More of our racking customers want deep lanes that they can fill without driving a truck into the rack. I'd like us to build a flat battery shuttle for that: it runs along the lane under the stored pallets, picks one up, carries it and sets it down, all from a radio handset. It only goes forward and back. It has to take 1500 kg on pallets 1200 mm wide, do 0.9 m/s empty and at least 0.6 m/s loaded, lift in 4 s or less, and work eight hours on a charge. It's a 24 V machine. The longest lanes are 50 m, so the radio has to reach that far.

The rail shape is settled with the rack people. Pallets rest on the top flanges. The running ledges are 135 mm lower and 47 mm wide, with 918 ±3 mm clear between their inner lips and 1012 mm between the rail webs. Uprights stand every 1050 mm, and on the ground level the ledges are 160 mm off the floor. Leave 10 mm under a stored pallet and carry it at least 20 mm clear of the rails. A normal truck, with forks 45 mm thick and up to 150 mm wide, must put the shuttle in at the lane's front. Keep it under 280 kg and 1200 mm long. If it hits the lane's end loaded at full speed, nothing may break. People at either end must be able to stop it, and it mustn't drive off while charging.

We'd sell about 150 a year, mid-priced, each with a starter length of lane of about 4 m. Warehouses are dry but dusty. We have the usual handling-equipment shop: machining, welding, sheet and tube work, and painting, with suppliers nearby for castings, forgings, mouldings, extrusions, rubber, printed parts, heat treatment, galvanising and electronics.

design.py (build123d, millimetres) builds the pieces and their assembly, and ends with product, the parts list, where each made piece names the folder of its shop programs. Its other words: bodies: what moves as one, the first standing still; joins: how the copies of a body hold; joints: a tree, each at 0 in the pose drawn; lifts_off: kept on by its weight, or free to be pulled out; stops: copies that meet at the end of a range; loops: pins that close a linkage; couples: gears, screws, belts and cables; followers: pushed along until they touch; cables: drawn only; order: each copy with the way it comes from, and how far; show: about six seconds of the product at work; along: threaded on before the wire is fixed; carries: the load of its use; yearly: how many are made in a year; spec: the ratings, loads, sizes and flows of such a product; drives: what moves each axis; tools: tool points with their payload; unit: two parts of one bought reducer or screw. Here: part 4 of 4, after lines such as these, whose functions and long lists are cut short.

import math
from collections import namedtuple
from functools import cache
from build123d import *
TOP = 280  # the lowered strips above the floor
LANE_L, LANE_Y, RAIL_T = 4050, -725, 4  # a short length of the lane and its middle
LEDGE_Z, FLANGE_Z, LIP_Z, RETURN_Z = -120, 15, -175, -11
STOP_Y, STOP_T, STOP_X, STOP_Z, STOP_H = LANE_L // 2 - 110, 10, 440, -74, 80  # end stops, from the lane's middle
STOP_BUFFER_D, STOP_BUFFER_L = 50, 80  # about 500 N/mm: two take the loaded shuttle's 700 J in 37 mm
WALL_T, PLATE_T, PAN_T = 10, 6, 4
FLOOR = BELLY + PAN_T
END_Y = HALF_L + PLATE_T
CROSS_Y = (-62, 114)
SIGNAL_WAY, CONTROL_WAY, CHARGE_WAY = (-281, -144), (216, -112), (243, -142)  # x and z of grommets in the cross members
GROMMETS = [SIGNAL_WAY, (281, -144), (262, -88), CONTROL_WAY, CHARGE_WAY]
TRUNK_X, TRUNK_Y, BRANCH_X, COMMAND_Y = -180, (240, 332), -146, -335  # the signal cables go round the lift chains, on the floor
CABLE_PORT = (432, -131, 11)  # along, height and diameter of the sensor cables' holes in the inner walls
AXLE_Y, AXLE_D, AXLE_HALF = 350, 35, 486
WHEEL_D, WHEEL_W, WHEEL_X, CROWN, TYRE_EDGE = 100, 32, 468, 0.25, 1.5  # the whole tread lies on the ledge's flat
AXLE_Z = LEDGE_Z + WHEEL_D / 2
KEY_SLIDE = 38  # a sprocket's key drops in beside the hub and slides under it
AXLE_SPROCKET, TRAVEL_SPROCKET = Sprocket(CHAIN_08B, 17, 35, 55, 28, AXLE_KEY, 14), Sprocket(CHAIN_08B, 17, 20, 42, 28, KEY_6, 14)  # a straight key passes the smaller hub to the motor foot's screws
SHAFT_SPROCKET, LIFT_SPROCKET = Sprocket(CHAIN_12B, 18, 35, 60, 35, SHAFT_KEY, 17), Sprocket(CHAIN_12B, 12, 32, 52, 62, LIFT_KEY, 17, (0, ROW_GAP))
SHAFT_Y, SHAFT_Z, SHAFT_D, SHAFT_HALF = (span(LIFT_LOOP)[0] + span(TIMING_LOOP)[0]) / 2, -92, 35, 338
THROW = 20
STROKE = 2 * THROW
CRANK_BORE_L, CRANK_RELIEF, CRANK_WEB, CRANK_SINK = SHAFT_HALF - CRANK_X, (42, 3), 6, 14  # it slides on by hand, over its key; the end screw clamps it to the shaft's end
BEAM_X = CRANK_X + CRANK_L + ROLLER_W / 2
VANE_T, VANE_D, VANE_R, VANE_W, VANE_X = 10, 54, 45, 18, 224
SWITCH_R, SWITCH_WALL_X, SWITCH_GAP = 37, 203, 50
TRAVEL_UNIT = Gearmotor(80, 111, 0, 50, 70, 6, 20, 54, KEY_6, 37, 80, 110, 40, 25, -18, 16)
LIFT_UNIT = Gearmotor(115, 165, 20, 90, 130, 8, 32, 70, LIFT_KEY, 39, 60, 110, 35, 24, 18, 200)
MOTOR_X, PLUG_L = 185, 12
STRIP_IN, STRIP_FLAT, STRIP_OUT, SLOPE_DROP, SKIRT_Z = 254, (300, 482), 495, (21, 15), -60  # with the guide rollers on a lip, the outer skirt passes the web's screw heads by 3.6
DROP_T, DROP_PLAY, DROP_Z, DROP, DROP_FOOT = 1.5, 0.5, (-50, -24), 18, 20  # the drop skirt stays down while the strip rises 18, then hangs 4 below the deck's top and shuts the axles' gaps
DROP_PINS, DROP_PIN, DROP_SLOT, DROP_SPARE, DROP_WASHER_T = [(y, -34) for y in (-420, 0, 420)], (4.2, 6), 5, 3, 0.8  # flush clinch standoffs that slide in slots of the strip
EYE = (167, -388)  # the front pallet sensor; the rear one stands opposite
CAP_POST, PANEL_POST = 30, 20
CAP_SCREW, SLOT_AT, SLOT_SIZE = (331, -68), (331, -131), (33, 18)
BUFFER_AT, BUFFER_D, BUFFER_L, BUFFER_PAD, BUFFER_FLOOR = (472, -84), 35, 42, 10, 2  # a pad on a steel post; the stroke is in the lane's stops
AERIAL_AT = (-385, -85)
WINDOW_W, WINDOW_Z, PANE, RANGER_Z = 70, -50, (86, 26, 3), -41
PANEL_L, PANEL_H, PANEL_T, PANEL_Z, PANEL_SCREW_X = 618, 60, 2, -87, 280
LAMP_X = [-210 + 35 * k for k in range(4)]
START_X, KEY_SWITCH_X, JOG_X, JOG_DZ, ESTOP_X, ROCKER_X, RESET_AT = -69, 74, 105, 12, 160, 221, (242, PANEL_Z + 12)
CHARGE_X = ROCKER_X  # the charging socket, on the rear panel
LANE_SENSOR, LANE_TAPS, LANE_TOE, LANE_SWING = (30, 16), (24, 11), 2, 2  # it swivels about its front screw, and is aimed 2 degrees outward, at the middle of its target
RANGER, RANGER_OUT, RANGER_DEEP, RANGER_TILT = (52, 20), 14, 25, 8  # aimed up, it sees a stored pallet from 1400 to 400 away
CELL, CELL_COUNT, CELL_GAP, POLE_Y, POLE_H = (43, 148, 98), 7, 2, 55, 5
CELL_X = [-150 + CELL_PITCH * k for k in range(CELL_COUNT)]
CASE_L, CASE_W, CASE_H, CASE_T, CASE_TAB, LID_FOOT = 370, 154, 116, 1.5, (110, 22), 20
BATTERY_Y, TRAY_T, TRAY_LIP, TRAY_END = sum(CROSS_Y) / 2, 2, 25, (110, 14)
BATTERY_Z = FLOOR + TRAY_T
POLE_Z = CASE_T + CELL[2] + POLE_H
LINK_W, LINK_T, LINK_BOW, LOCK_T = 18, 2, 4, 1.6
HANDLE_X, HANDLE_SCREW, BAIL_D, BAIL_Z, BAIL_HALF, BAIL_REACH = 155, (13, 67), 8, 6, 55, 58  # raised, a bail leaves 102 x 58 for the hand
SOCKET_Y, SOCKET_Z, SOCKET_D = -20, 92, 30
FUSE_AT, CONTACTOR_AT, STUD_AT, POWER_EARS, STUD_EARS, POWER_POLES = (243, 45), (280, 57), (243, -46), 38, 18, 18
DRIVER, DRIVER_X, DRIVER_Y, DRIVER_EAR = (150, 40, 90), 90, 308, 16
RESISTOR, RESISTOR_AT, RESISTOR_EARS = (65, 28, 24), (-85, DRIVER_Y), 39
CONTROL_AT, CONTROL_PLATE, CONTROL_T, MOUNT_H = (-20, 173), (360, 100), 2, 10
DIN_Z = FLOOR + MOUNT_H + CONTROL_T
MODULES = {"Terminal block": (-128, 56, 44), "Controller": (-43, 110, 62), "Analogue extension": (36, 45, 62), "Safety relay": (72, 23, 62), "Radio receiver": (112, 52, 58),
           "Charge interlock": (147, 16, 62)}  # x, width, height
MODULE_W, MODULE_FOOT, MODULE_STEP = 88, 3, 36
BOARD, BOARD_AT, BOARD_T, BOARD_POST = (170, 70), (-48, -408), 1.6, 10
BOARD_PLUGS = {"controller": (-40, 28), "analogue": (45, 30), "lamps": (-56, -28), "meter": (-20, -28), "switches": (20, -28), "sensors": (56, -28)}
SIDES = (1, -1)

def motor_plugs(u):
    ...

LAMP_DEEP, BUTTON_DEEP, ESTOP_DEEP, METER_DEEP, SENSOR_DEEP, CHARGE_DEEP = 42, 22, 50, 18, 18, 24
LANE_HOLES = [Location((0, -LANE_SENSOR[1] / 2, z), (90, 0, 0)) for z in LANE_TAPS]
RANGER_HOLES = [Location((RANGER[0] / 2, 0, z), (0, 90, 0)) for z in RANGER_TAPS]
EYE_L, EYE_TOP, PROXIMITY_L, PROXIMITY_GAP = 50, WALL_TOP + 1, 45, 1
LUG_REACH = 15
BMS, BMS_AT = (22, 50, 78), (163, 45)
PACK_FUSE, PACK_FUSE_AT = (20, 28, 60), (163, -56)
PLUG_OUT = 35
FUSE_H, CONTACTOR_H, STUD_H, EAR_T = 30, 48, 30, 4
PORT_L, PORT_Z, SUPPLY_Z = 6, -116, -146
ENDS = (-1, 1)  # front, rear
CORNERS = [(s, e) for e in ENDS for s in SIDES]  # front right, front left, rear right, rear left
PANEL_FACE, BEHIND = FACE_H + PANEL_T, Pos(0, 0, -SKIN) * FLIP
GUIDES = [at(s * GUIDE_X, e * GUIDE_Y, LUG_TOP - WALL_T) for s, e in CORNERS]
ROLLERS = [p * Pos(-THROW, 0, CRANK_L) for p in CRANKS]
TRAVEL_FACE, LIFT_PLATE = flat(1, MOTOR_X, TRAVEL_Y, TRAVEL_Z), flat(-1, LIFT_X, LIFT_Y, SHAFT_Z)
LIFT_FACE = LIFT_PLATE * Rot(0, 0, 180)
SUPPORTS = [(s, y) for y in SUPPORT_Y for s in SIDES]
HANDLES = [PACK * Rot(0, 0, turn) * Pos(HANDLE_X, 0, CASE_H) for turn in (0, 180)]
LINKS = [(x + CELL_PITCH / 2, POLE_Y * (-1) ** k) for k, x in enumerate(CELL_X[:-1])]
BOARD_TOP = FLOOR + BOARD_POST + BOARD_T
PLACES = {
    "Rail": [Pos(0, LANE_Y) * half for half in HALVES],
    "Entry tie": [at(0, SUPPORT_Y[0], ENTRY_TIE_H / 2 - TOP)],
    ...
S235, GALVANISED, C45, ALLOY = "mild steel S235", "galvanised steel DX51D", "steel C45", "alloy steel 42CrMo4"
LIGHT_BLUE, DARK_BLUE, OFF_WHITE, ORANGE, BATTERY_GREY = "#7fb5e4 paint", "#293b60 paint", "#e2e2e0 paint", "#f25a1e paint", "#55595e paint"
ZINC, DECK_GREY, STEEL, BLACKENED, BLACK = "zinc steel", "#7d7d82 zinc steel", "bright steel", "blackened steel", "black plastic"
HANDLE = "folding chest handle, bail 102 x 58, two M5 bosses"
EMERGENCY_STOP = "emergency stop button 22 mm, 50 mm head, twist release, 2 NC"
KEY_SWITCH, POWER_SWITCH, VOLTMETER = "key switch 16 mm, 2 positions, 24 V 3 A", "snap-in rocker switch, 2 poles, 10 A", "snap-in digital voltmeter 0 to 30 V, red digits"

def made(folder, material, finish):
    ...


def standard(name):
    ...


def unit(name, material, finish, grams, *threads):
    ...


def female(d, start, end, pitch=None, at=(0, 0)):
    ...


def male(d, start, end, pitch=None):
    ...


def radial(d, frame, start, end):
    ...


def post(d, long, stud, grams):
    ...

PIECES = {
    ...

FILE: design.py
    "Pin washer": standard("ISO7089 M12"),
    "Pin screw": standard("ISO4762 M12x25"),
    "Yoke screw": standard("ISO4762 M10x20"),
    "Strip": made("strip", "aluminium 6063-T6", DARK_BLUE),
    "Strip screw": standard("ISO10642 M6x16") | {"finish": ZINC},
    "Drop skirt": made("drop_skirt", GALVANISED, DECK_GREY),
    "Skirt standoff": standard("STANDOFF M3x6"),
    "Skirt washer": unit("large washer ISO 7093 M3", "steel", ZINC, 0.35),
    "Skirt screw": standard("ISO7380 M3x6"),
    "Right cap": made("right_cap", "ABS", LIGHT_BLUE),
    "Left cap": made("left_cap", "ABS", LIGHT_BLUE),
    "Cap post": post(5, CAP_POST, PLATE_T, 11),
    "Panel post": post(5, PANEL_POST, PLATE_T, 7),
    "Cap screw": standard("ISO7380 M5x10") | {"finish": BLACKENED},
    "Buffer post": made("buffer_post", S235, LIGHT_BLUE),
    "Buffer": unit("polyurethane buffer pad 35 x 10 with a steel washer, for M6", "polyurethane", "#86bce8 plastic", 10),
    "Buffer screw": standard("ISO7380 M6x40") | {"finish": ZINC},
    "Lane sensor": unit("photoelectric sensor 24 V, 2 m, background suppression", "ABS", "#16262c plastic", 35, *[radial(3, hole, 0, -8) for hole in LANE_HOLES]),
    "Lane bracket": made("lane_bracket", GALVANISED, ZINC),
    "Aiming screw": standard("ISO7380 M3x8"),
    "Distance sensor": unit("laser distance sensor 24 V, 3 m, output 0 to 10 V", "ABS", BLACK, 70, *[radial(3, hole, 0, -8) for hole in RANGER_HOLES]),
    "Ranger bracket": made("ranger_bracket", GALVANISED, ZINC),
    "Sensor screw": standard("ISO7380 M3x8"),
    "Aerial": unit("puck aerial 433 MHz with M10 stud", "ABS", BLACK, 40, male(10, -14, 0)),
    "Aerial nut": standard("ISO4035 M10"),
    "Front fascia": made("front_fascia", "steel DC01", LIGHT_BLUE),
    "Rear fascia": made("rear_fascia", "steel DC01", LIGHT_BLUE),
    "Front panel": made("front_panel", "aluminium 5052-H32", OFF_WHITE),
    "Rear panel": made("rear_panel", "aluminium 5052-H32", OFF_WHITE),
    "Window": made("window", "acrylic", "#5a0d1c plastic"),
    "Clinch nut": standard("CLINCH M5"),
    "Keel screw": standard("ISO7380 M4x6"),
    "Panel washer": unit("large washer ISO 7093 M5", "steel", ZINC, 1.5),
    "Panel screw": standard("ISO7380 M5x12") | {"finish": ZINC},
    "Orange lamp": unit("signal lamp 22 mm, LED 24 V 20 mA, orange", "PC", "#f06a14 plastic", 18, male(22, -20, 0, 1.5)),
    "Blue lamp": unit("signal lamp 22 mm, LED 24 V 20 mA, blue", "PC", "#5aa8f0 plastic", 18, male(22, -20, 0, 1.5)),
    "Red lamp": unit("signal lamp 22 mm, LED 24 V 20 mA, red", "PC", "#c41e3a plastic", 18, male(22, -20, 0, 1.5)),
    "Green lamp": unit("signal lamp 22 mm, LED 24 V 20 mA, green", "PC", "#2cc890 plastic", 18, male(22, -20, 0, 1.5)),
    "Charging socket": unit("keyed charging socket 22 mm with cover, 2 poles of 25 A and 2 pilot contacts", "PA6", BLACK, 22, male(22, -14, 0, 1.5)),
    "Ring nut": unit("ring nut M22 x 1.5", "PA6", BLACK, 3, female(22, 0, 7, 1.5)),
    "Start button": unit("metal push button 12 mm, momentary, 24 V 2 A", "stainless steel", "chrome", 9, male(12, -14, 0, 1)),
    "Start button nut": unit("panel nut M12 x 1", "brass", "chrome", 1.4, female(12, 0, 3, 1)),
    "Jog button": unit("push button 7 mm, momentary, black, 24 V 1 A", "PA6", BLACK, 3, male(7, -10, 0)),
    "Reset button": unit("push button 7 mm, momentary, metal, 24 V 1 A", "brass", "grey steel", 4, male(7, -10, 0)),
    "Button nut": unit("panel nut M7 x 0.75", "brass", "chrome", 1, female(7, 0, 2)),
    "Key switch": unit(KEY_SWITCH, "PA6", BLACK, 14, male(16, -14, 0, 1)),
    "Key barrel": unit(KEY_SWITCH, "zinc", "chrome", 7),
    "Key switch nut": unit("panel nut M16 x 1", "brass", "chrome", 3, female(16, 0, 3, 1)),
    "Voltmeter": unit(VOLTMETER, "ABS", "#5c5c62 plastic", 45),
    "Voltmeter glass": unit(VOLTMETER, "PC", "#8e1c30 plastic", 5),
    "Rocker switch": unit(POWER_SWITCH, "PA6", BLACK, 7),
    "Rocker": unit(POWER_SWITCH, "PA6", "#3a3a3c plastic", 2),
    "Emergency stop body": unit(EMERGENCY_STOP, "PA6", BLACK, 14, male(22, -13, 0, 1.5)),
    "Emergency stop head": unit(EMERGENCY_STOP, "PA6", "#e8384c plastic", 20),
    "Emergency stop contacts": unit(EMERGENCY_STOP, "PA6", "grey plastic", 28),
    "Deck": made("deck", GALVANISED, DECK_GREY),
    "Deck screw": standard("ISO7380 M5x8") | {"finish": ZINC},
    "Battery tray": made("battery_tray", S235, DARK_BLUE),
    "Battery peg": standard("ISO2338 6x16"),
    "Battery case": made("battery_case", "steel DC01", BATTERY_GREY),
    "Battery lid": made("battery_lid", "steel DC01", BATTERY_GREY),
    "Cell wall": made("cell_wall", S235, BATTERY_GREY),
    "Cell pad": made("cell_pad", "foam", "dark grey rubber"),
    "Cell": unit("prismatic lithium-manganese cell 3.7 V 50 Ah", "aluminium", "#3f7fc0 plastic", 1450, *[female(6, CELL[2] + POLE_H, CELL[2] + POLE_H - 9, at=(0, s * POLE_Y)) for s in SIDES]),
    "Cell link": unit("flexible laminated cell link 18 x 2, holes 6.6 at 45", "copper", "tin", 20),
    "Cable lug": unit("crimp ring terminal 10 mm2, M6", "copper", "tin", 5),
    "Pole washer": unit("spring lock washer M6, DIN 127 B, 6.1 x 11.8 x 1.6", "spring steel", ZINC, 0.8),
    "Pole screw": standard("ISO7380 M6x10"),
    "Battery management board": unit("battery protection board 7S 100 A with balancer and thermistor", "aluminium", "#b02a20 paint", 180),
    "Pack fuse": unit("enclosed fuse holder with a bolt-down fuse 100 A, 58 V", "PA6", BLACK, 60),
    "Battery socket": unit("keyed panel socket, 2 poles, 100 A", "PA6", BLACK, 45, male(SOCKET_D, -12, 0, 1.5)),
    "Socket nut": unit("ring nut M30 x 1.5", "PA6", BLACK, 4, female(SOCKET_D, 0, 5, 1.5)),
    "Battery plug": unit("keyed cable plug, 2 poles, 100 A", "PA6", "#d0301e plastic", 55),
    "Handle": unit(HANDLE, "steel", ZINC, 140, *[female(5, 0, 10, at=(HANDLE_SCREW[0], s * HANDLE_SCREW[1])) for s in SIDES]),
    "Handle bail": unit(HANDLE, "steel", ZINC, 98),
    "Pole guard": made("pole_guard", "PET", "white plastic"),
    "Case nut": standard("CLINCH M3"),
    "Handle screw": standard("ISO7380 M5x10"),
    "Lid screw": standard("ISO7380 M3x5"),
    "Battery screw": standard("ISO4762 M6x8"),
    "Main fuse": unit("three-way fuse holder, 32 V, with a slow bolt-down fuse 60 A and blade fuses 25 A and 5 A", "PA6", BLACK, 70),
    "Contactor": unit("DC contactor 100 A with a mirror contact, coil 24 V 7 W", "PA6", "dark grey plastic", 210),
    "Minus stud": unit("insulated stud terminal 100 A with two feet", "polyester", "#a03020 plastic", 35),
    "Servo driver": unit("brushless servo driver 24 V, 40 A, 80 A peak, with safe torque off, precharge and chopper", "aluminium", "#2a2c30 paint", 750),
    "Brake resistor": unit("aluminium-clad braking resistor 1 ohm, 100 W", "aluminium", "#c8a850 paint", 120),
    "Unit screw": standard("ISO7380 M4x8"),
    "Rubber mount": unit("rubber mount 15 x 10, M4 stud and M4 thread", "rubber on steel", "black rubber", 6, male(4, -PAN_T, 0), female(4, MOUNT_H, MOUNT_H - 6)),  # its stud is cut flush with the belly
    "Control plate": made("control_plate", GALVANISED, ZINC),
    "Plate nut": standard("CLINCH M4"),
    "Mounting rail": unit("mounting rail EN 60715, 35 x 7.5", "steel", ZINC, 105),
    "Plate screw": standard("ISO7380 M4x6"),
    "Terminal block": unit("rail terminal block, 8 ways of 4 tiers", "PC", "grey plastic", 120),
    "Controller": unit("compact programmable controller 24 V 6 W, 24 inputs with two counters, 12 outputs, RS-485", "PC", "#4a5058 plastic", 420),
    "Analogue extension": unit("analogue extension 24 V, 4 inputs and 2 outputs, 0 to 10 V", "PC", "#4a5058 plastic", 170),
    "Safety relay": unit("two-channel safety relay 24 V, 4 contacts, monitored reset", "PC", "#e8c020 plastic", 190),
    "Radio receiver": unit("safety radio receiver 433 MHz, 24 V, 12 channels on RS-485, two fail-safe stop contacts and a reset contact, for a handset and two stop stations", "PC", "#d8d8d0 plastic", 160),
    "Charge interlock": unit("rail relay module with forcibly guided contacts, coil 24 V, 2 NC and 1 NO, 6 A", "PC", "#3070b8 plastic", 70),
    "Board post": post(3, BOARD_POST, 4, 2),
    "Relay board": made("relay_board", "FR4", "green plastic"),
    "Board screw": standard("ISO7380 M3x6"),
    "Sensor stand": made("sensor_stand", GALVANISED, ZINC),
    "Switch bracket": made("switch_bracket", GALVANISED, ZINC),
    "Bracket screw": standard("ISO7380 M4x6"),
    "Pallet sensor": unit("photoelectric sensor M12, 24 V, 100 mm", "brass", BLACK, 25, male(12, 1 - EYE_L, -1, 1)),
    "Pallet sensor nut": unit("panel nut M12 x 1", "brass", "chrome", 4, female(12, 0, 4, 1)),
    "Lift switch": unit("inductive proximity switch M12, flush, 24 V, 2 mm", "brass", "chrome", 25, male(12, 1 - PROXIMITY_L, -1, 1)),
    "Lift switch nut": unit("panel nut M12 x 1", "brass", "chrome", 4, female(12, 0, 4, 1)),
}


def copies(name, *numbers):
    return [f"{name}-{k}" for k in numbers or range(1, len(PLACES[name]) + 1)]


def every(*names):
    return [copy for name in names for copy in copies(name)]


def share(name, k, parts):
    """The copies that belong to the k-th of so many like groups."""
    each = len(PLACES[name]) // parts
    return copies(name)[(k - 1) * each:k * each]


def place_of(copy):
    name, _, number = copy.rpartition("-")
    return PLACES[name][int(number) - 1]


def axis_of(copy):
    return [round(v, 4) + 0.0 for v in Plane(place_of(copy)).z_dir]


def point(x, y, z):
    return [x, y, TOP + z]


def axle_body(a, b):
    turning = ("Axle bearing inner ring", "Wheel hub", "Tyre", "Tyre ring", "Wheel key", "Wheel disc", "Wheel bolt")
    return [copy for name in turning for copy in copies(name, a, b)] + copies("Axle grub screw", *range(2 * a - 1, 2 * b + 1)) + share("Tyre screw", a, 4) + share("Tyre screw", b, 4)


def shaft_body(a, b):
    turning = ("Shaft bearing inner ring", "Crank", "Crank key", "Crank screw", "Track roller inner ring", "Circlip")
    return [copy for name in turning for copy in copies(name, a, b)] + copies("Shaft grub screw", *range(2 * a - 1, 2 * b + 1))


def strip_body(k):
    return [f"Strip-{k}", f"Strip beam-{k}", *[copy for name in ("Yoke", "End skirt", "Guide pin", "Pin washer", "Pin screw") for copy in copies(name, k, k + 2)],
            *copies("Yoke screw", *range(4 * k - 3, 4 * k + 1)), *copies("Strip screw", *range(8 * k - 7, 8 * k + 1))]


TIES = every("Entry tie", "Cross tie")
LANE = every("Rail", "Entry tie", "Cross tie", "Rail post", "Rail cleat", "Rail bracket", "Rail screw", "Rail nut", "End stop", "Stop cheek", "Stop gusset", "Stop buffer", "Stop bolt", "Stop nut")
MOVING = {
    "front axle": ["Idle axle-1", *axle_body(1, 2)],
    "drive axle": ["Drive axle-1", "Axle sprocket-1", "Axle key-1", "Hub set screw-4", *axle_body(3, 4)],
    "travel output": ["Travel gearhead output-1", "Travel output key-1", "Travel sprocket-1", "Hub set screw-5"],
    "travel rotor": ["Travel rotor-1"],
    "front lift shaft": ["Lift shaft-1", "Shaft sprocket-1", "Sprocket spacer-1", "Shaft key-1", "Hub set screw-1", *shaft_body(1, 2)],
    "rear lift shaft": ["Lift shaft-2", "Shaft sprocket-2", "Switch vane-1", *copies("Shaft key", 2, 3), *copies("Hub set screw", 2, 3), *shaft_body(3, 4)],
    "lift output": ["Lift gearhead output-1", "Lift output key-1", "Lift sprocket-1", "Hub set screw-6"],
    "lift rotor": ["Lift rotor-1"],
    "right strip": strip_body(1),
    "left strip": strip_body(2),
    **{f"{side} drop skirt": [copy for name in ("Drop skirt", "Skirt standoff", "Skirt washer", "Skirt screw") for copy in share(name, k, 2)] for k, side in enumerate(("right", "left"), 1)},
    **{f"track roller {k}": [f"Track roller-{k}"] for k in range(1, 5)},
    **{f"guide roller {k}": [f"Guide roller-{k}", f"Guide ring-{k}"] for k in range(1, 5)},
    **{f"handle {k}": [f"Handle bail-{k}"] for k in (1, 2)},
}
CHASSIS = [copy for copy in every(*PLACES) if copy not in LANE and not any(copy in body for body in MOVING.values())]
REACH = STOP_Y - STOP_BUFFER_L - END_Y - BUFFER_L
TRAVEL = [LANE_Y - REACH, LANE_Y + REACH]
ROLLING = -360 / (math.pi * WHEEL_D)  # degrees of a wheel for each millimetre of travel


def hinge(body, spot, on="chassis", axis=(1, 0, 0), **more):
    return {"name": body, "type": "hinge", "on": on, "moves": body, "at": list(spot), "axis": list(axis)} | more


def cable(d, finish, *way):
    """A cable on the chassis along straight runs, bent at a little over three diameters."""
    corners, radius = [Vector(*point(*p)) for p in way], 3.3 * d
    runs = [(b - a).normalized() for a, b in zip(corners, corners[1:])]
    stations = [(corners[0], runs[0])]
    for corner, before, after in zip(corners[1:], runs, runs[1:]):
        back = radius * math.tan(math.radians(before.get_angle(after)) / 2)
        stations += [(corner - before * back, before), (corner + after * back, after)]
    stations.append((corners[-1], runs[-1]))
    kept = [s for k, s in enumerate(stations) if k in (0, len(stations) - 1) or min((s[0] - stations[k - 1][0]).length, (s[0] - corners[-1]).length) > 2]
    return {"d": d, "finish": finish, "through": [["chassis", [round(v, 1) for v in p], [round(v, 3) for v in run]] for p, run in kept]}


def in_pack(*way):
    return [(x, BATTERY_Y + y, BATTERY_Z + z) for x, y, z in way]


def into_board(plug, z=-125):
    x, y = BOARD_AT[0] + BOARD_PLUGS[plug][0], BOARD_AT[1] + BOARD_PLUGS[plug][1]
    return (x, y, z), (x, y, BOARD_TOP)


def from_panel(x, z, deep, plug):
    """Both leads of a lamp or switch."""
    return [cable(1.6, finish, *[(u + s, v, w + s * (w > BOARD_TOP)) for u, v, w in [(x, -END_Y - PANEL_FACE + deep, z), (x, PLUG_ROW, z), *into_board(plug)]])
            for finish, s in ((RED_LEAD, 1.3), (BLACK_LEAD, -1.3))]


def module_x(name):
    return CONTROL_AT[0] + MODULES[name][0]


def trunk(x, left, up):
    """From a module's rear terminals, in saddles on the floor: round behind the rear lift chain, and forward beside the left inner wall. left and up: the cable's place in the bundle."""
    (wall, z), (near, far) = SIGNAL_WAY, TRUNK_Y
    return ((x, REAR_SIDE, -132), (x, near - left, -132), (x - 50, near - left, z - 6 + up), (TRUNK_X - left, near - left, z - 6 + up), (TRUNK_X - left, far - left, z + up),
            (wall + left, far - left, z + up), (wall + left, COMMAND_Y + 25, z + up))


def branch(dx, z):
    """Forward through the saddle of the rear end's cables."""
    return (BRANCH_X + dx, 312, z), (BRANCH_X + dx, 288, z)


def to_terminals(dx):
    return *branch(dx, -140), (BRANCH_X + dx, 255, -126), (BRANCH_X + dx, REAR_SIDE, -126)


def motor_leads(u, face, onward):
    """The three phases in 6 mm2 and the encoder's cable, from a motor's sockets to its driver."""
    power, _, encoder = [socket_of(u, face, k) for k in range(3)]
    return [cable(d, finish, (x, y, z + dz), (x, y - 18, z + dz), *onward(x, dy, dz))
            for (x, y, z), d, finish, dy, dz in [*[(power, 5, "orange rubber", 10, dz) for dz in (-5.2, 0, 5.2)], (encoder, 6, "green rubber", -10, 0)]]


def socket_of(u, face, k):
    x, y, z = (face * Pos(-u.flange / 2 - PLUG_L, u.plug_y, motor_plugs(u)[k])).position
    return x, y, z - TOP


def to_travel_driver(x, dy, dz):
    return (x, DRIVER_Y + dy, PORT_Z + dz), (COMMAND_X, DRIVER_Y + dy, PORT_Z + dz)


def to_lift_driver(x, dy, dz):
    """Under the front lift shaft, and round the driver's end."""
    z = PORT_Z - 9 + dz
    return (x, dy - SHAFT_Y, z), (-35 - dy, dy - SHAFT_Y, z), (-35 - dy, -DRIVER_Y - dy, PORT_Z + dz), (COMMAND_X, -DRIVER_Y - dy, PORT_Z + dz)


def right_way(dx, dz):
    """From the rear bay forward through the battery's bay."""
    x, z = CONTROL_WAY
    return (x + dx, CROSS_Y[1] + 22, z + dz), (x + dx, CROSS_Y[0] - 24, z + dz)


# Supply: seven cells in series, 24 V nominal (21 to 28.7), 50 Ah, through the pack's 100 A fuse, the management board (100 A) and the keyed plug to the fuse holder.
#   The board has eight taps (minus, six links, plus) and a thermistor on the middle cell.
#   The pack is charged in place: 20 A by 4 mm2 leads from the socket in the rear panel, through the 25 A fuse and the same board.
#   The charger's plug bridges the socket's two pilot contacts, live charger or not. They feed the coil of the charge interlock from the control rail (30 mA):
#   its two break contacts open both channels of the safety relay, and its make contact tells the controller. The drives stay off until the plug is out and reset is pressed.
# Drive rail: 24 V, 80 A for seconds, from the slow 60 A fuse and the contactor by 6 mm2 leads to each driver; they return to the minus stud.
#   The two motors never run together. Each driver precharges itself; the travel driver's chopper feeds the braking resistor.
#   Travel driver: motor 750 W (40 A, 80 A peak) by three cores and its encoder by a cable; command from the analogue extension; encoder pulses and status to the controller.
#   Lift driver: motor 500 W (26 A, 52 A peak) by three cores and its encoder by a cable; command from the analogue extension, and status back in the same cable.
# Control rail: 24 V, 3 A, from the 5 A fuse to the terminal block, out to the rocker switch and back, and on to the controller, its extension,
#   the receiver, the safety relay, the charge interlock and the drivers' logic; the multi-core cable carries it to the relay board, which has a 1 A fuse.
# Both stop buttons, the charge interlock and the receiver's two stop contacts lie in series on the safety relay's two channels. Its four contacts open the contactor's coil, the two safe-torque-off inputs of both drivers,
#   and the feed of both spring brakes (0.5 and 0.4 A, from the control rail, each by an output of the controller): the brakes close whatever the motors feed back.
#   The contactor's mirror contact lies in the relay's reset loop, in the coil's cable.
#   The receiver's stop contacts open when the stop station at either end of the lane is pressed or silent for 0.5 s; its third contact passes the stations' reset to the relay.
# Lamps hang on four of the board's relays; the other four enable and reverse the drivers. Voltmeter, buttons, key switch and front sensors plug into the board.
#   Turned off, as it is outside the lane, the key switch locks out the handset's commands; the jog buttons act only while they are held.
# Analogue inputs: 1, the front distance sensor, and 2, the battery divider, by a screened cable from the board's own plug; 3, the rear distance sensor, by its cable; 4 is spare.
# The two lane sensors of each end see the targets on the end stops: one slows the shuttle at 1500, the other stops it at 200 and zeroes the travel count.
# The rear lane and pallet sensors and the two lift switches go straight to the terminal block and the controller; the aerial goes to the receiver.
# No cable passes through a chain's loop.
# Cables of 4 mm and more to switches, sensors and modules have several cores. The ties that bundle them between the saddles are left out
RED_LEAD, BLACK_LEAD, GREY_LEAD, YELLOW_LEAD = "red rubber", "black rubber", "grey rubber", "yellow rubber"
PLUG_ROW, PLUG_Z, PLUG_END = BOARD_AT[1] + BOARD_PLUGS["lamps"][1], BATTERY_Z + SOCKET_Z, CASE_L / 2 + PLUG_OUT
STEP_Z, REAR_SIDE = DIN_Z + MODULE_FOOT + MODULE_STEP, CONTROL_AT[1] + MODULE_W / 2
FUSE_OUT, FUSE_IN = [(FUSE_AT[0], FUSE_AT[1] + e * POWER_POLES, FLOOR + FUSE_H) for e in ENDS]
CONTACTOR_OUT, CONTACTOR_IN = [(CONTACTOR_AT[0], CONTACTOR_AT[1] + e * POWER_POLES, FLOOR + CONTACTOR_H) for e in ENDS]
MINUS = (*STUD_AT, FLOOR + STUD_H)
SUPPLY_X, COMMAND_X = DRIVER_X + DRIVER[0] / 2 + PORT_L, DRIVER_X - DRIVER[0] / 2 - PORT_L
ESTOP_Y, SENSOR_Y, PORT_Y, SWITCH_TAIL = END_Y + PANEL_FACE - ESTOP_DEEP, END_Y - SENSOR_DEEP, CABLE_PORT[0], VANE_X - PROXIMITY_GAP - PROXIMITY_L
TERMINALS, CONTROLLER, EXTENSION, SAFETY, RADIO, INTERLOCK = map(module_x, MODULES)
BUTTONS = [(START_X, PANEL_Z), (KEY_SWITCH_X, PANEL_Z), (JOG_X, PANEL_Z + JOG_DZ), (JOG_X, PANEL_Z - JOG_DZ), RESET_AT]
LUG_Z, BMS_TOP, FUSE_TOP, SOCKET_X = POLE_Z + 3.5, CASE_T + BMS[2], CASE_T + PACK_FUSE[2], CASE_L / 2 - 12
TRAVEL_BRAKE, LIFT_BRAKE = socket_of(TRAVEL_UNIT, TRAVEL_FACE, 1), socket_of(LIFT_UNIT, LIFT_FACE, 1)
LANE_TAIL, CHARGE_TAIL = SLOT_AT[0] - (LANE_TAPS[0] + SENSOR_DEEP) * math.sin(math.radians(LANE_TOE)), END_Y + PANEL_FACE - CHARGE_DEEP
RANGER_Y, RANGER_TAIL = END_Y - RANGER_DEEP * math.cos(math.radians(RANGER_TILT)), RANGER_Z - RANGER_DEEP * math.sin(math.radians(RANGER_TILT))


def charging_lead(finish, s, *end):
    x = CHARGE_WAY[0] + s
    return cable(4, finish, (s - CHARGE_X, CHARGE_TAIL, PANEL_Z), (s - CHARGE_X, 445, PANEL_Z), (s - CHARGE_X, 400, -145), (s - CHARGE_X, 356 + s, -145), (150, 356 + s, -145),
                 (200, 356 + s, -156), (x + 6, 356 + s, -156), (x + 6, 180, -156), (x, 140, CHARGE_WAY[1]), *end)


CABLES = [
    cable(6, RED_LEAD, *in_pack((CELL_X[0], LUG_REACH - POLE_Y, LUG_Z), (CELL_X[0], -19, LUG_Z), (125, -19, LUG_Z), (*PACK_FUSE_AT, LUG_Z), (*PACK_FUSE_AT, FUSE_TOP))),
    cable(6, RED_LEAD, *in_pack((SOCKET_X - 4, PACK_FUSE_AT[1] + PACK_FUSE[1] / 2, 35), (SOCKET_X - 4, SOCKET_Y - 2, 35), (SOCKET_X - 4, SOCKET_Y - 2, SOCKET_Z - SOCKET_D / 2))),
    cable(6, BLACK_LEAD, *in_pack((CELL_X[-1] + LUG_REACH, POLE_Y, LUG_Z), (BMS_AT[0], POLE_Y, LUG_Z), (BMS_AT[0], POLE_Y, BMS_TOP))),
    cable(6, BLACK_LEAD, *in_pack((SOCKET_X - 2, BMS_AT[1] - BMS[1] / 2, 50), (SOCKET_X - 2, SOCKET_Y + 5, 50), (SOCKET_X - 2, SOCKET_Y + 5, SOCKET_Z - SOCKET_D / 2))),
    *[cable(1.5, finish, *in_pack((x, y, z), (x, 22 + 2 * k, POLE_Z + 7.5), (BMS_AT[0], 22 + 2 * k, POLE_Z + 7.5), (BMS_AT[0], 22 + 2 * k, BMS_TOP)))
      for k, (finish, x, y, z) in enumerate([(RED_LEAD, CELL_X[0] + 3, LUG_REACH - POLE_Y, POLE_Z + 6), *[("white rubber", x, y - math.copysign(LINK_W / 2, y), POLE_Z + LINK_BOW + 1) for x, y in LINKS],
                                             (BLACK_LEAD, CELL_X[3], 0, CASE_T + CELL[2])])],  # the plus tap, the balancing leads and the thermistor
    *[cable(7, finish, (PLUG_END, y, PLUG_Z), (270, y, PLUG_Z - 2), (270, pole[1], PLUG_Z - 2), (*pole[:2], -105), pole)
      for finish, y, pole in ((RED_LEAD, BATTERY_Y + SOCKET_Y + 4, FUSE_IN), (BLACK_LEAD, BATTERY_Y + SOCKET_Y - 4, MINUS))],  # with slack to draw the plug and lay it aside
    cable(7, RED_LEAD, FUSE_OUT, (*FUSE_OUT[:2], -86), (*CONTACTOR_IN[:2], -86), CONTACTOR_IN),
    cable(6, RED_LEAD, CONTACTOR_OUT, (*CONTACTOR_OUT[:2], -88), (266, 100, -88), (266, 140, -88), (262, 190, SUPPLY_Z), (262, DRIVER_Y + 8, SUPPLY_Z), (SUPPLY_X, DRIVER_Y + 8, SUPPLY_Z)),
    cable(6, BLACK_LEAD, MINUS, (*STUD_AT, -115), (256, 0, -105), (256, 70, -105), (258, 96, -88), (258, 140, -88), (254, 190, SUPPLY_Z), (254, DRIVER_Y - 4, SUPPLY_Z), (SUPPLY_X, DRIVER_Y - 4, SUPPLY_Z)),
    cable(6, RED_LEAD, CONTACTOR_OUT, (*CONTACTOR_OUT[:2], -90), (285, 0, -90), (285, -30, -144), (285, -DRIVER_Y - 8, -144), (SUPPLY_X, -DRIVER_Y - 8, SUPPLY_Z)),
    cable(6, BLACK_LEAD, (STUD_AT[0] + 10, STUD_AT[1] + 2, -144), (277.5, STUD_AT[1] + 2, -144), (277.5, 4 - DRIVER_Y, -144), (SUPPLY_X, 4 - DRIVER_Y, SUPPLY_Z)),
    charging_lead(RED_LEAD, 2.2, (FUSE_AT[0] + 2.2, FUSE_AT[1] + 30, CHARGE_WAY[1] - 4)),
    charging_lead(BLACK_LEAD, -2.2, (241, 100, CHARGE_WAY[1]), (226, 82, -140), (226, 0, -140), (STUD_AT[0] - 4, STUD_AT[1] + 9, -142)),
    *motor_leads(TRAVEL_UNIT, TRAVEL_FACE, to_travel_driver),
    *motor_leads(LIFT_UNIT, LIFT_FACE, to_lift_driver),
    cable(4, BLACK_LEAD, TRAVEL_BRAKE, (TRAVEL_BRAKE[0], 340, TRAVEL_BRAKE[2]), (TRAVEL_BRAKE[0], 300, -128), (TRAVEL_BRAKE[0], 255, -128), (SAFETY - 7, 255, -124), (SAFETY - 7, REAR_SIDE, -124)),
    cable(4, BLACK_LEAD, (SAFETY + 5, 137, STEP_Z), (SAFETY + 5, 137, -84), (180, 137, -84), (CONTROL_WAY[0] - 3, 150, CONTROL_WAY[1] + 4), *right_way(-3, 4)[1:], (213, -210, -110), (LIFT_BRAKE[0], -210, -110), LIFT_BRAKE),
    cable(4, YELLOW_LEAD, (SAFETY + 7, REAR_SIDE, -138), (SAFETY + 7, 270, -138), (-15, 270, -138), (-15, DRIVER_Y - 11, SUPPLY_Z), (COMMAND_X, DRIVER_Y - 11, SUPPLY_Z)),  # safe torque off
    cable(4, YELLOW_LEAD, (SAFETY - 5, 139, STEP_Z), (SAFETY - 5, 139, -78), (185, 142, -78), (CONTROL_WAY[0] + 3, 150, CONTROL_WAY[1] + 4), *right_way(3, 4)[1:], (219, -215, -146), (219, -268, -146),
          (-15, -268, -146), (-15, 11 - DRIVER_Y, SUPPLY_Z), (COMMAND_X, 11 - DRIVER_Y, SUPPLY_Z)),
    cable(4, GREY_LEAD, (CONTROLLER + 45, REAR_SIDE, -136), (CONTROLLER + 45, 240, -140), (-22, 262, SUPPLY_Z + 5), (-22, DRIVER_Y - 5, SUPPLY_Z + 4), (COMMAND_X, DRIVER_Y - 5, SUPPLY_Z + 4)),  # encoder pulses and status
    *[cable(3, finish, (RESISTOR_AT[0] + RESISTOR[0] / 2, DRIVER_Y + dy, SUPPLY_Z - 2), (COMMAND_X, DRIVER_Y + dy, SUPPLY_Z - 2)) for finish, dy in ((RED_LEAD, 7), (BLACK_LEAD, 11))],  # braking resistor
    cable(3, RED_LEAD, (FUSE_AT[0] - 12, FUSE_IN[1] - 10, -147), (212, FUSE_IN[1] - 10, -147), (212, 88, -116), (212, 133, -116), (212, 133, -66), (TERMINALS, 135, -64), (TERMINALS, 135, STEP_Z)),
    cable(3, BLACK_LEAD, (STUD_AT[0] - 10, STUD_AT[1], -147), (216, STUD_AT[1], -147), (216, 40, -140), (216, 88, -118), (216, 139, -118), (216, 139, -66), (TERMINALS - 8, 139, -64), (TERMINALS - 8, 139, STEP_Z)),
    cable(4, GREY_LEAD, (SAFETY + 5, 142, STEP_Z), (SAFETY + 5, 142, -72), (221, 146, -72), (221, 146, -115), (221, 95, -115), (245, 82, -126), (CONTACTOR_AT[0] - 15, 82, -126)),  # contactor coil and mirror contact
    *[cable(4, GREY_LEAD, (TERMINALS + 14, 208, STEP_Z), (TERMINALS + 14, 208, -76), (x, 208, -76), (x, 208, STEP_Z)) for x in (CONTROLLER - 30, EXTENSION, SAFETY, RADIO, INTERLOCK)],  # control rail
    cable(5, GREY_LEAD, (RADIO + 14, 205, STEP_Z), (RADIO + 14, 205, -68), (CONTROLLER, 205, -68), (CONTROLLER, 205, STEP_Z)),  # the receiver's channels
    cable(5, GREY_LEAD, (EXTENSION, REAR_SIDE, -128), (EXTENSION, 254, -128), (-30, 254, SUPPLY_Z), (-30, DRIVER_Y, SUPPLY_Z), (COMMAND_X, DRIVER_Y, SUPPLY_Z)),  # travel command
    cable(5, GREY_LEAD, *trunk(EXTENSION - 12, 4.5, -3.5), (-276.5, COMMAND_Y, -147.5), (-70, COMMAND_Y, -147.5), (-35, -DRIVER_Y, SUPPLY_Z), (COMMAND_X, -DRIVER_Y, SUPPLY_Z)),  # lift command
    cable(8, GREY_LEAD, *trunk(CONTROLLER + 50, -4.5, 0), (-285.5, -368, -144), (-285.5, -402, -110), (-150, -402, -105), *into_board("controller", -105)),  # multi-core
    cable(4, GREY_LEAD, *trunk(EXTENSION + 12, -4, -6.3), (-285, -414, -150), (-285, -414, -120), (-40, -414, -120), *into_board("analogue", -120)),  # front range and battery level, screened
    cable(4, YELLOW_LEAD, *trunk(SAFETY - 7, 7, 1.5), (-274, -422, -142.5), (-274, -422, -87), (ESTOP_X, -422, PANEL_Z), (ESTOP_X, -ESTOP_Y, PANEL_Z)),
    cable(4, YELLOW_LEAD, (-ESTOP_X, ESTOP_Y, PANEL_Z), (-ESTOP_X, 425, PANEL_Z), (-157, 385, -136), (-157, 345, -136), *branch(-4, -153), (BRANCH_X - 4, 258, -155), (SAFETY, 258, -155), (SAFETY, 250, -130), (SAFETY, REAR_SIDE, -130)),
    cable(4, GREY_LEAD, (-CHARGE_X, CHARGE_TAIL, PANEL_Z + 6), (-CHARGE_X, 440, PANEL_Z + 6), (-175, 400, -130), (BRANCH_X + 1, 345, -136), *branch(1, -153), (BRANCH_X + 1, 263, -155), (INTERLOCK, 263, -155),
          (INTERLOCK, 245, -132), (INTERLOCK, REAR_SIDE, -132)),  # the charging socket's pilot contacts
    cable(5, YELLOW_LEAD, (INTERLOCK, 202, STEP_Z), (INTERLOCK, 202, -60), (SAFETY - 7, 202, -60), (SAFETY - 7, 202, STEP_Z)),  # the interlock's contacts in both stop channels
    cable(5, YELLOW_LEAD, (RADIO + 4, 202, STEP_Z), (RADIO + 4, 202, -84), (SAFETY + 7, 202, -84), (SAFETY + 7, 202, STEP_Z)),  # the receiver's stop and reset contacts
    cable(4, GREY_LEAD, (INTERLOCK, 131, STEP_Z), (INTERLOCK, 131, -72), (CONTROLLER, 131, -72), (CONTROLLER, 131, STEP_Z)),  # charger present

    cable(3, BLACK_LEAD, *trunk(RADIO, 1, -7.5), (-280, -PORT_Y, -151.5), (-280, -PORT_Y, AERIAL_AT[1] - 20), (-330, -PORT_Y, AERIAL_AT[1] - 20), (AERIAL_AT[0], -PORT_Y, AERIAL_AT[1]), (AERIAL_AT[0], 14 - END_Y, AERIAL_AT[1])),
    *[lead for x in LAMP_X for lead in from_panel(x, PANEL_Z, LAMP_DEEP, "lamps")],
    *from_panel(0, PANEL_Z, METER_DEEP, "meter"),
    cable(4, GREY_LEAD, *trunk(TERMINALS + 24, 2, 4.5), (-279, -385, -139.5), (-268, -428, -139.5), (-268, -428, -70), (ROCKER_X - 50, -428, -70),
          (ROCKER_X, -428, PANEL_Z), (ROCKER_X, METER_DEEP - END_Y - PANEL_FACE, PANEL_Z)),  # two cores, to the power switch and back
    *[lead for x, z in BUTTONS for lead in from_panel(x, z, BUTTON_DEEP, "switches")],
    cable(4, BLACK_LEAD, (0, -RANGER_Y, RANGER_TAIL), (0, PLUG_ROW, RANGER_TAIL - 2), *into_board("sensors")),
    *[cable(4, BLACK_LEAD, (s * LANE_TAIL, -SENSOR_Y, SLOT_AT[1]), (s * LANE_TAIL, -PORT_Y, SLOT_AT[1]), (s * 260, -PORT_Y, SLOT_AT[1]), *into_board("sensors", SLOT_AT[1])) for s in SIDES],
    cable(4, BLACK_LEAD, (*EYE, EYE_TOP - EYE_L), (*EYE, -120), (EYE[0], PLUG_ROW, -120), *into_board("sensors", -120)),
    cable(4, BLACK_LEAD, (-EYE[0], -EYE[1], EYE_TOP - EYE_L), (-EYE[0], -EYE[1], -122), (BRANCH_X - 3, 345, -130), *to_terminals(-3)),
    cable(4, BLACK_LEAD, (-LANE_TAIL, SENSOR_Y, SLOT_AT[1]), (-LANE_TAIL, PORT_Y, SLOT_AT[1]), (-185, PORT_Y, SLOT_AT[1]), (-175, 375, -138), (-163, 345, -138), *to_terminals(-8)),
    cable(4, BLACK_LEAD, (LANE_TAIL, SENSOR_Y, SLOT_AT[1]), (LANE_TAIL, PORT_Y, SLOT_AT[1]), (282, PORT_Y, SLOT_AT[1]), (282, 350, -152), (BRANCH_X + 8, 350, -152), *to_terminals(8)),
    cable(4, BLACK_LEAD, (0, RANGER_Y, RANGER_TAIL), (0, 400, RANGER_Z), (EXTENSION - 14, 212, RANGER_Z), (EXTENSION - 14, 212, STEP_Z)),  # rear range
    cable(4, BLACK_LEAD, (SWITCH_TAIL, SHAFT_Y - SWITCH_R, SHAFT_Z), (CONTROLLER + 40, 213, SHAFT_Z), (CONTROLLER + 40, 213, STEP_Z)),
    cable(4, BLACK_LEAD, (SWITCH_TAIL, SHAFT_Y + SWITCH_R, SHAFT_Z), (155, SHAFT_Y + SWITCH_R, SHAFT_Z), (155, 276, -122), (155, 238, -120), (CONTROLLER + 30, 238, -120), (CONTROLLER + 30, REAR_SIDE, -120)),
]

ABOVE, BELOW, RIGHT, LEFT = [0, 0, 1], [0, 0, -1], [1, 0, 0], [-1, 0, 0]


def put(names, way=ABOVE, travel=200):
    return [{"put": list(names), "from": way, "travel": travel}]


def fit(names, travel=40, sense=1):
    """Steps that bring each copy in along its own axis."""
    ways = {tuple(axis_of(copy)) for copy in names}
    return [step for way in sorted(ways) for step in put([c for c in names if tuple(axis_of(c)) == way], [sense * v for v in way], travel)]


def fit_each(*names, travel=40):
    return [step for name in names for step in fit(copies(name), travel)]


def group(name, steps):
    return [{"group": name, "steps": steps}]


def bearing_steps(who):
    parts = [f"{who} bearing {part}" for part in ("housing", "outer ring", "inner ring")]
    return [step for k in range(1, 5) for step in put([f"{part}-{k}" for part in parts])]


def slid_key(copy):
    s = math.copysign(KEY_SLIDE, place_of(copy).position.X)
    return [{"put": [copy], "path": [[-s, 0, 0], [0, 0, 100]]}]


def gearmotor(who):
    return every(*[f"{who} {part}" for part in ("gearhead", "gearhead output", "stator", "rotor", "brake", "encoder")])


def beam_steps(k):
    """A strip's beam, with the guide blocks riding on its pins."""
    blocks = [step for n in (k, k + 2) for step in group(f"block {n}", [{"put": [f"Guide block-{n}"]}, *fit(copies("Guide bush", 2 * n - 1, 2 * n))]) + put([f"@block {n}"], BELOW, 120)]
    return group(f"beam {k}", [{"put": [f"Strip beam-{k}"]}, *put(copies("End skirt", k, k + 2)), *put(copies("Guide pin", k, k + 2), BELOW, 20),
                               *fit(copies("Pin washer", k, k + 2)), *fit(copies("Pin screw", k, k + 2)), *blocks]) + put([f"@beam {k}"])


def strip_steps(k):
    """A strip, with its drop skirt hung on."""
    studs = share("Skirt standoff", k, 2)
    skirt = group(f"drop skirt {k}", [{"put": [f"Drop skirt-{k}"]}, *fit(studs, 10, -1)]) + put([f"@drop skirt {k}"], [-v for v in axis_of(studs[0])], 20)
    return group(f"strip {k}", [{"put": [f"Strip-{k}"]}, *skirt, *fit(share("Skirt washer", k, 2), 10), *fit(share("Skirt screw", k, 2), 10)]) + put([f"@strip {k}"], travel=80)


def fascia_steps(end, k, controls):
    way = axis_of(f"End plate-{k}")
    return group(f"{end} controls", [{"put": [f"{end} fascia-1"]}, *fit(copies("Clinch nut", *range(4 * k - 3, 4 * k + 1)), 10), *fit([f"Window-{k}"], 40, -1), *fit([f"{end} panel-1"]),
                                     *put([f"Emergency stop body-{k}", f"Emergency stop head-{k}"], way, 40), *fit([f"Ring nut-{k + 4}"]), *fit([f"Emergency stop contacts-{k}"], 40, -1),
                                     *controls]) + put([f"@{end} controls"], way, 80)


FRONT_WAY = [0, -1, 0]
FRONT_CONTROLS = [*put(every("Orange lamp", "Blue lamp", "Red lamp", "Green lamp", "Start button", "Jog button", "Reset button"), FRONT_WAY, 60),
                  *[step for names in (("Key switch", "Key barrel"), ("Voltmeter", "Voltmeter glass"), ("Rocker switch", "Rocker")) for step in put(every(*names), FRONT_WAY, 40)],
                  *fit(copies("Ring nut", 1, 2, 3, 4), 50), *fit_each("Start button nut", "Button nut", "Key switch nut")]
FRAME_STEPS = [{"put": ["Floor pan-1"]}, *put(every("Motor bed", "Battery tray")), *put(copies("Inner wall")), *put(copies("Cross member")), *put(every("Frame web", "Lift motor plate")), *put(["Jack lug-1"]),
               *put(copies("Side plate")), *fit_each("End plate"), *put(every("Skid", "Fork rib", "Buffer gusset"), BELOW, 100),
               *[step for k in range(1, 5) for step in group(f"lug {k}", [{"put": [f"Roller lug-{k}"]}, *put([f"Guide nut-{k}"])]) + put([f"@lug {k}"], BELOW, 100)]]
BATTERY_STEPS = [{"put": ["Battery case-1"]}, *fit_each("Case nut", travel=10), *put(copies("Cell wall")), *put(copies("Cell pad")), *[step for cell in copies("Cell") for step in put([cell])],
                 *put(every("Battery management board", "Pack fuse")), *put(every("Cell link", "Cable lug")), *fit_each("Pole washer", "Pole screw"),
                 *group("lid", [{"put": ["Battery lid-1"]}, *put(copies("Pole guard"), BELOW, 130), *[step for k in (1, 2) for step in put([f"Handle-{k}", f"Handle bail-{k}"])],
                                *fit_each("Handle screw", "Battery socket", "Socket nut")]), *put(["@lid"]), *fit_each("Lid screw")]
CART_STEPS = [
    *FRAME_STEPS, *put(copies("Grip pad"), BELOW, 20), *fit_each("Battery peg", "Grommet", "Port grommet", "Wire saddle", travel=20),
    *[step for k in range(1, 5) for step in group(f"guide {k}", [{"put": [f"Guide roller-{k}"]}, *put([f"Guide stud-{k}", f"Guide ring-{k}"], BELOW, 80), *fit([f"Guide washer-{k}"])])
      + put([f"@guide {k}"], BELOW, 80)],
    *put(every("Servo driver", "Brake resistor")), *fit(copies("Unit screw")[:6]),
    *group("lift switches", [{"put": ["Switch bracket-1"]}, *fit_each("Lift switch", "Lift switch nut", travel=50)]), *put(["@lift switches"]),
    *[step for k in (1, 2) for step in group(f"pallet sensor {k}", [{"put": [f"Sensor stand-{k}"]}, *fit([f"Pallet sensor-{k}"]), *fit(copies("Pallet sensor nut", 2 * k - 1, 2 * k))])
      + put([f"@pallet sensor {k}"])], *fit_each("Bracket screw"),
    *bearing_steps("Shaft"), *fit_each("Shaft bearing washer", "Shaft bearing bolt", "Shaft bearing nut", travel=52),
    *put(["Sprocket spacer-1"]), *put(every("Shaft sprocket", "Switch vane")), *put(copies("Lift shaft"), RIGHT, 800), *[step for key in copies("Shaft key") for step in slid_key(key)],
    *fit(copies("Hub set screw", 1, 2, 3)), *fit_each("Shaft grub screw"),
    *[{"put": [f"Crank key-{k}"], "path": [[0, 0, 5.3], [s * 20, 0, 0], [0, 0, 100]]} for k, (s, e) in enumerate(CORNERS, 1)],
    *[{"put": [f"Crank-{k}"], "path": [[s * (CRANK_BORE_L + 1), 0, 0], [0, 0, 150]]} for k, (s, e) in enumerate(CORNERS, 1)], *fit_each("Crank screw"),
    *[{"put": [f"Track roller inner ring-{k}", f"Track roller-{k}"], "path": [[s * 31, 0, 0], [0, 0, 150]]} for k, (s, e) in enumerate(CORNERS, 1)], *fit_each("Circlip", travel=10),
    *[{"put": [f"Yoke-{k}"], "path": [[s * 31, 0, 0], [0, 0, 150]]} for k, (s, e) in enumerate(CORNERS, 1)], *fit_each("Blanking plug", travel=20),
    *group("travel drive", [{"put": ["Travel motor plate-1"]}, *put(["Motor foot-1"], RIGHT, 30), *put(gearmotor("Travel"), LEFT, 80), *fit_each("Travel gearhead screw", "Travel output key")]),
    *put(["@travel drive"]), *fit_each("Foot washer", "Foot screw", travel=150), {"put": ["Travel sprocket-1"], "path": [[34, 0, 0], [0, 0, 150]]}, *fit(["Hub set screw-5"]),
    *bearing_steps("Axle"), *fit_each("Axle bearing screw", travel=55), *fit_each("Axle bearing washer", travel=26), *fit_each("Axle bearing nut", travel=23),
    *put(["Axle sprocket-1"]), *put(["Idle axle-1", "Drive axle-1"], RIGHT, 1000), *slid_key("Axle key-1"), *fit(["Hub set screw-4"]), *fit_each("Axle grub screw", "Wheel key"),
    *[step for k in range(1, 5) for step in group(f"wheel {k}", [{"put": [f"Wheel hub-{k}"]}, *fit([f"Tyre-{k}"], 60, -1), *fit([f"Tyre ring-{k}"]), *fit(share("Tyre screw", k, 4))])
      + put([f"@wheel {k}"], axis_of(f"Tyre-{k}"), 80)],
    *fit_each("Wheel disc", "Wheel bolt"),
    *[step for k in (1, 2) for step in group(f"ranger {k}", [{"put": [f"Distance sensor-{k}"]}, *put([f"Ranger bracket-{k}"], axis_of(f"Sensor screw-{2 * k}"), 20), *fit(copies("Sensor screw", 2 * k - 1, 2 * k))])
      + put([f"@ranger {k}"], axis_of(f"End plate-{k}"), 50)],
    *fit_each("Lane bracket", "Aerial", travel=50), *fit(copies("Sensor screw")[4:]), *[step for copy in copies("Lane sensor") for step in fit([copy], 55)], *fit_each("Aiming screw"), *fit_each("Aerial nut", travel=12),
    *beam_steps(1), *beam_steps(2), *fit_each("Yoke screw", travel=70), *fit_each("Block washer", "Block screw", travel=28),
    *group("lift drive", [{"put": gearmotor("Lift")}, *fit_each("Lift output key"), *put(["Lift sprocket-1"], LEFT, 80), *fit(["Hub set screw-6"])]),
    {"put": ["@lift drive"], "path": [[75, 0, 0], [0, 0, 200]]}, *fit_each("Lift gearhead nut", travel=7), *fit_each("Lift gearhead screw", travel=LIFT_UNIT.case_l), *fit_each("Jack nut", "Jack screw"),
    *put(["Chain shoe-1"]), *fit_each("Shoe washer", "Shoe screw", "Shoe nut", travel=32),
    *[{"put": [chain], "in_place": "opened"} for chain in every("Travel chain", "Lift chain", "Timing chain")],
    *put(every("Main fuse", "Contactor", "Minus stud", "Rubber mount", "Board post")), *fit(copies("Unit screw")[6:]), *fit_each("Relay board", "Board screw"),
    *group("controls", [{"put": ["Control plate-1"]}, *fit_each("Plate nut", "Mounting rail"), *fit(copies("Plate screw", 1, 2)), *fit_each(*MODULES)]),
    *put(["@controls"]), *fit(copies("Plate screw", 3, 4, 5, 6)),
    *fit_each("Cap post", "Panel post", "Right cap", "Left cap", "Cap screw", "Buffer post", "Buffer", "Buffer screw", travel=50),
    *fascia_steps("Front", 1, FRONT_CONTROLS), *fascia_steps("Rear", 2, [*fit_each("Charging socket"), *fit(["Ring nut-7"])]), *fit_each("Panel washer", "Panel screw", "Keel screw"),
    *strip_steps(1), *strip_steps(2), *fit_each("Strip screw", travel=70),
    *group("battery", BATTERY_STEPS), *put(["@battery"]), *fit_each("Battery screw", "Battery plug", travel=20), *fit_each("Deck", "Deck screw"),
]
LANE_STEPS = [*[step for k, first in enumerate(TIES, 1) for step in group(f"support {k}", [{"put": [first]}, *[step for name in ("Rail post", "Rail bracket", "Rail cleat") for step in put(copies(name, 2 * k - 1, 2 * k))],
                                                                         *put(copies("Rail nut", *range(4 * k - 3, 4 * k + 1)))]) + put([f"@support {k}"])],
              *put(copies("Rail"), travel=300), *fit_each("Rail screw"),
              *[step for k in range(1, 5) for step in group(f"stop {k}", [{"put": [f"End stop-{k}"]}, *put([f"Stop cheek-{k}"]), *put([f"Stop gusset-{k}"]), *fit([f"Stop buffer-{k}"])]) + put([f"@stop {k}"])],
              *fit_each("Stop bolt", "Stop nut", travel=220)]

WELDS = [  # MAG fillets, stitched
    *[[copy, "Floor pan-1"] for copy in every("Side plate", "Inner wall", "End plate", "Cross member", "Frame web", "Skid", "Fork rib", "Motor bed", "Lift motor plate", "Battery tray")],
    *[[f"Frame web-{k + 1}", f"{wall}-{k % 2 + 1}"] for k in range(4) for wall in ("Inner wall", "Side plate")],
    *[[a, b] for a in every("Side plate", "Inner wall") for b in copies("End plate")], *[[a, b] for a in copies("Cross member") for b in copies("Inner wall")],
    *[[f"{name}-{k + 1}", other] for name in ("Roller lug", "Buffer gusset") for k in range(4) for other in (f"End plate-{k // 2 + 1}", f"Side plate-{k % 2 + 1}")],
    *[[f"End skirt-{k + 1}", f"Strip beam-{k % 2 + 1}"] for k in range(4)], ["Motor foot-1", "Travel motor plate-1"], ["Lift motor plate-1", "Cross member-1"],
    ["Jack lug-1", "Lift motor plate-1"], *[[f"Guide nut-{k}", f"Roller lug-{k}"] for k in range(1, 5)],
    *[[copy, "Battery case-1"] for copy in copies("Cell wall")],
    *[pieces for k in range(len(SUPPORTS)) for pieces in ([f"Rail post-{k + 1}", TIES[k // 2]], [f"Rail post-{k + 1}", f"Rail bracket-{k + 1}"], [f"Rail cleat-{k + 1}", f"Rail bracket-{k + 1}"])],
    *[[copy, f"Rail post-{k // 2 + 1}"] for k, copy in enumerate(copies("Rail nut"))],
    *[[f"{a}-{k}", f"{b}-{k}"] for k in range(1, 5) for a, b in (("End stop", "Stop cheek"), ("End stop", "Stop gusset"), ("Stop cheek", "Stop gusset"))],
]

product = {
    "name": "Two-way radio pallet shuttle",
    "yearly": 150,
    "pieces": PIECES,
    "bodies": {"lane": LANE, "chassis": CHASSIS, **MOVING},
    "joins": [
        *[[*pieces, "weld"] for pieces in WELDS],
        *[[copy, "Floor pan-1", "glue"] for copy in every("Grip pad", "Wire saddle")],
        *[[copy, "Battery case-1", "glue"] for copy in every("Cell", "Battery management board", "Pack fuse")],  # the rechargeable pack is changed as a whole
        ["Pole guard-1", "Battery lid-1", "glue"], ["Window-1", "Front fascia-1", "glue"], ["Window-2", "Rear fascia-1", "glue"],
        *[[f"Tyre-{k}", f"Wheel hub-{k}", "press"] for k in range(1, 5)],
        *[[f"Cell pad-{k + 1}", f"Cell-{max(k, 1)}", "glue"] for k in range(CELL_COUNT + 1)],
        *[[f"Wheel hub-{k + 1}", every("Idle axle", "Drive axle")[k // 2], "press"] for k in range(4)],
        *[[f"Guide roller-{k}", f"Guide ring-{k}", "press"] for k in range(1, 5)], ["Battery peg-1", "Floor pan-1", "press"],
        *[[f"Guide bush-{k + 1}", f"Guide block-{k // 2 + 1}", "press"] for k in range(8)],
        *[[f"Clinch nut-{k + 1}", "Front fascia-1" if k < 4 else "Rear fascia-1", "press"] for k in range(8)],
        *[[copy, f"Drop skirt-{k}", "press"] for k in (1, 2) for copy in share("Skirt standoff", k, 2)],
        *[[copy, "Battery case-1", "press"] for copy in copies("Case nut")], *[[copy, "Control plate-1", "press"] for copy in copies("Plate nut")],
        *[[copy, f"Inner wall-{k % 2 + 1}", "snap"] for k, copy in enumerate(copies("Port grommet"))],
        *[[copy, sheet, "snap"] for copy in every("Voltmeter", "Rocker switch") for sheet in every("Front panel", "Front fascia")],
        *[[copy, f"Cross member-{k // len(GROMMETS) + 1}", "snap"] for k, copy in enumerate(copies("Grommet"))],
        *[[copy, f"Side plate-{k % 2 + 1}", "snap"] for k, copy in enumerate(copies("Blanking plug"))],
        ["Battery plug-1", "Battery socket-1", "press"],  # it locks by a bayonet
        *[[copy, "Mounting rail-1", "snap"] for copy in every(*MODULES)],
    ],
    "joints": [
        {"name": "travel", "type": "slide", "on": "lane", "moves": "chassis", "at": point(0, 0, LEDGE_Z), "axis": [0, 1, 0], "range": TRAVEL, "lifts_off": True},
        hinge("front lift shaft", point(0, -SHAFT_Y, SHAFT_Z), name="lift", range=[0, 180]),
        *[{"name": f"{side} strip", "type": "slide", "on": "chassis", "moves": f"{side} strip", "at": point(s * BEAM_X, 0, 0), "axis": [0, 0, 1], "range": [0, STROKE]} for side, s in (("right", 1), ("left", -1))],
        *[{"name": f"{side} drop skirt", "type": "slide", "on": f"{side} strip", "moves": f"{side} drop skirt", "at": point(s * STRIP_IN, *DROP_PINS[1]), "axis": [0, 0, 1], "range": [-DROP, DROP_SPARE]}
          for side, s in (("right", 1), ("left", -1))],
        hinge("rear lift shaft", point(0, SHAFT_Y, SHAFT_Z)),
        hinge("front axle", point(0, -AXLE_Y, AXLE_Z)), hinge("drive axle", point(0, AXLE_Y, AXLE_Z)),
        *[hinge(body, TRAVEL_FACE.position) for body in ("travel output", "travel rotor")],
        *[hinge(body, LIFT_FACE.position) for body in ("lift output", "lift rotor")],
        *[hinge(f"track roller {k}", p.position, "front lift shaft" if k < 3 else "rear lift shaft") for k, p in enumerate(ROLLERS, 1)],
        *[hinge(f"guide roller {k}", p.position, axis=(0, 0, 1)) for k, p in enumerate(GUIDES, 1)],
        *[hinge(f"handle {k}", (p * Pos(0, 0, BAIL_Z)).position, axis=(0, s, 0), range=[0, 90], slack=True) for k, s, p in zip((1, 2), SIDES, HANDLES)],  # they rise once the deck is off
    ],
    "stops": [{"joint": "travel", "at": TRAVEL[0], "between": ["Buffer-1", "Stop buffer-1"]}, {"joint": "travel", "at": TRAVEL[1], "between": ["Buffer-4", "Stop buffer-3"]}],
    "loops": [{"type": "slot", "between": [f"{side} strip", f"track roller {k}"], "at": point(s * BEAM_X, -SHAFT_Y, SHAFT_Z - THROW), "axis": [1, 0, 0], "along": [0, 1, 0]}
              for side, s, k in (("right", 1, 1), ("left", -1, 2))],
    "followers": [{"joint": f"{side} drop skirt", "between": [f"Drop skirt-{k}", "Cross member-1"], "toward": -1} for k, side in enumerate(("right", "left"), 1)],
    "couples": [
        {"follows": "drive axle", "drive": "travel", "ratio": ROLLING, "between": ["Tyre-3", "Rail-1"], "friction": True},
        {"follows": "front axle", "drive": "travel", "ratio": ROLLING, "between": ["Tyre-1", "Rail-1"], "friction": True},
        {"follows": "travel output", "drive": "drive axle", "ratio": AXLE_SPROCKET.teeth / TRAVEL_SPROCKET.teeth, "between": ["Travel sprocket-1", "Axle sprocket-1"], "belt": "Travel chain-1"},
        {"follows": "travel rotor", "drive": "travel output", "ratio": TRAVEL_UNIT.ratio, "between": ["Travel rotor-1", "Travel gearhead output-1"], "unit": True},
        {"follows": "lift output", "drive": "lift", "ratio": SHAFT_SPROCKET.teeth / LIFT_SPROCKET.teeth, "between": ["Lift sprocket-1", "Shaft sprocket-1"], "belt": "Lift chain-1"},
        {"follows": "rear lift shaft", "drive": "lift output", "ratio": LIFT_SPROCKET.teeth / SHAFT_SPROCKET.teeth, "between": ["Shaft sprocket-2", "Lift sprocket-1"], "belt": "Timing chain-1"},
        {"follows": "lift rotor", "drive": "lift output", "ratio": LIFT_UNIT.ratio, "between": ["Lift rotor-1", "Lift gearhead output-1"], "unit": True},
    ],
    "drives": [
        {"joint": "travel", "by": ["Travel stator-1", "Travel rotor-1"], "rated": 700, "peak": 1400, "speed": 900, "brake": True},  # 2.39 N m x 16 x 0.92 on a 50 mm radius
        {"joint": "lift", "by": ["Lift stator-1", "Lift rotor-1"], "rated": 390, "peak": 620, "speed": 60, "brake": True},  # 1.59 N m x 300 x 0.82
    ],
    "tools": [{"on": f"Strip-{k}", "at": point(s * BEAM_X, 0, 0), "payload_kg": 750} for k, s in enumerate(SIDES, 1)],
    "carries": [{"on": copies("Strip"), "newtons": 14700}],
    "cables": CABLES,
    "order": [*LANE_STEPS, *group("shuttle", CART_STEPS), *put(["@shuttle"], travel=300)],
    "show": [{"move": {"travel": -750}, "seconds": 1.2}, {"move": {"lift": 180}, "seconds": 1.5}, {"move": {"travel": 450}, "seconds": 2},
             {"move": {"lift": 0}, "seconds": 1.5}, {"move": {"travel": 0}, "seconds": 1}],
    "spec": {"grams": 350000, "volts": 24, "watts": 750},
}
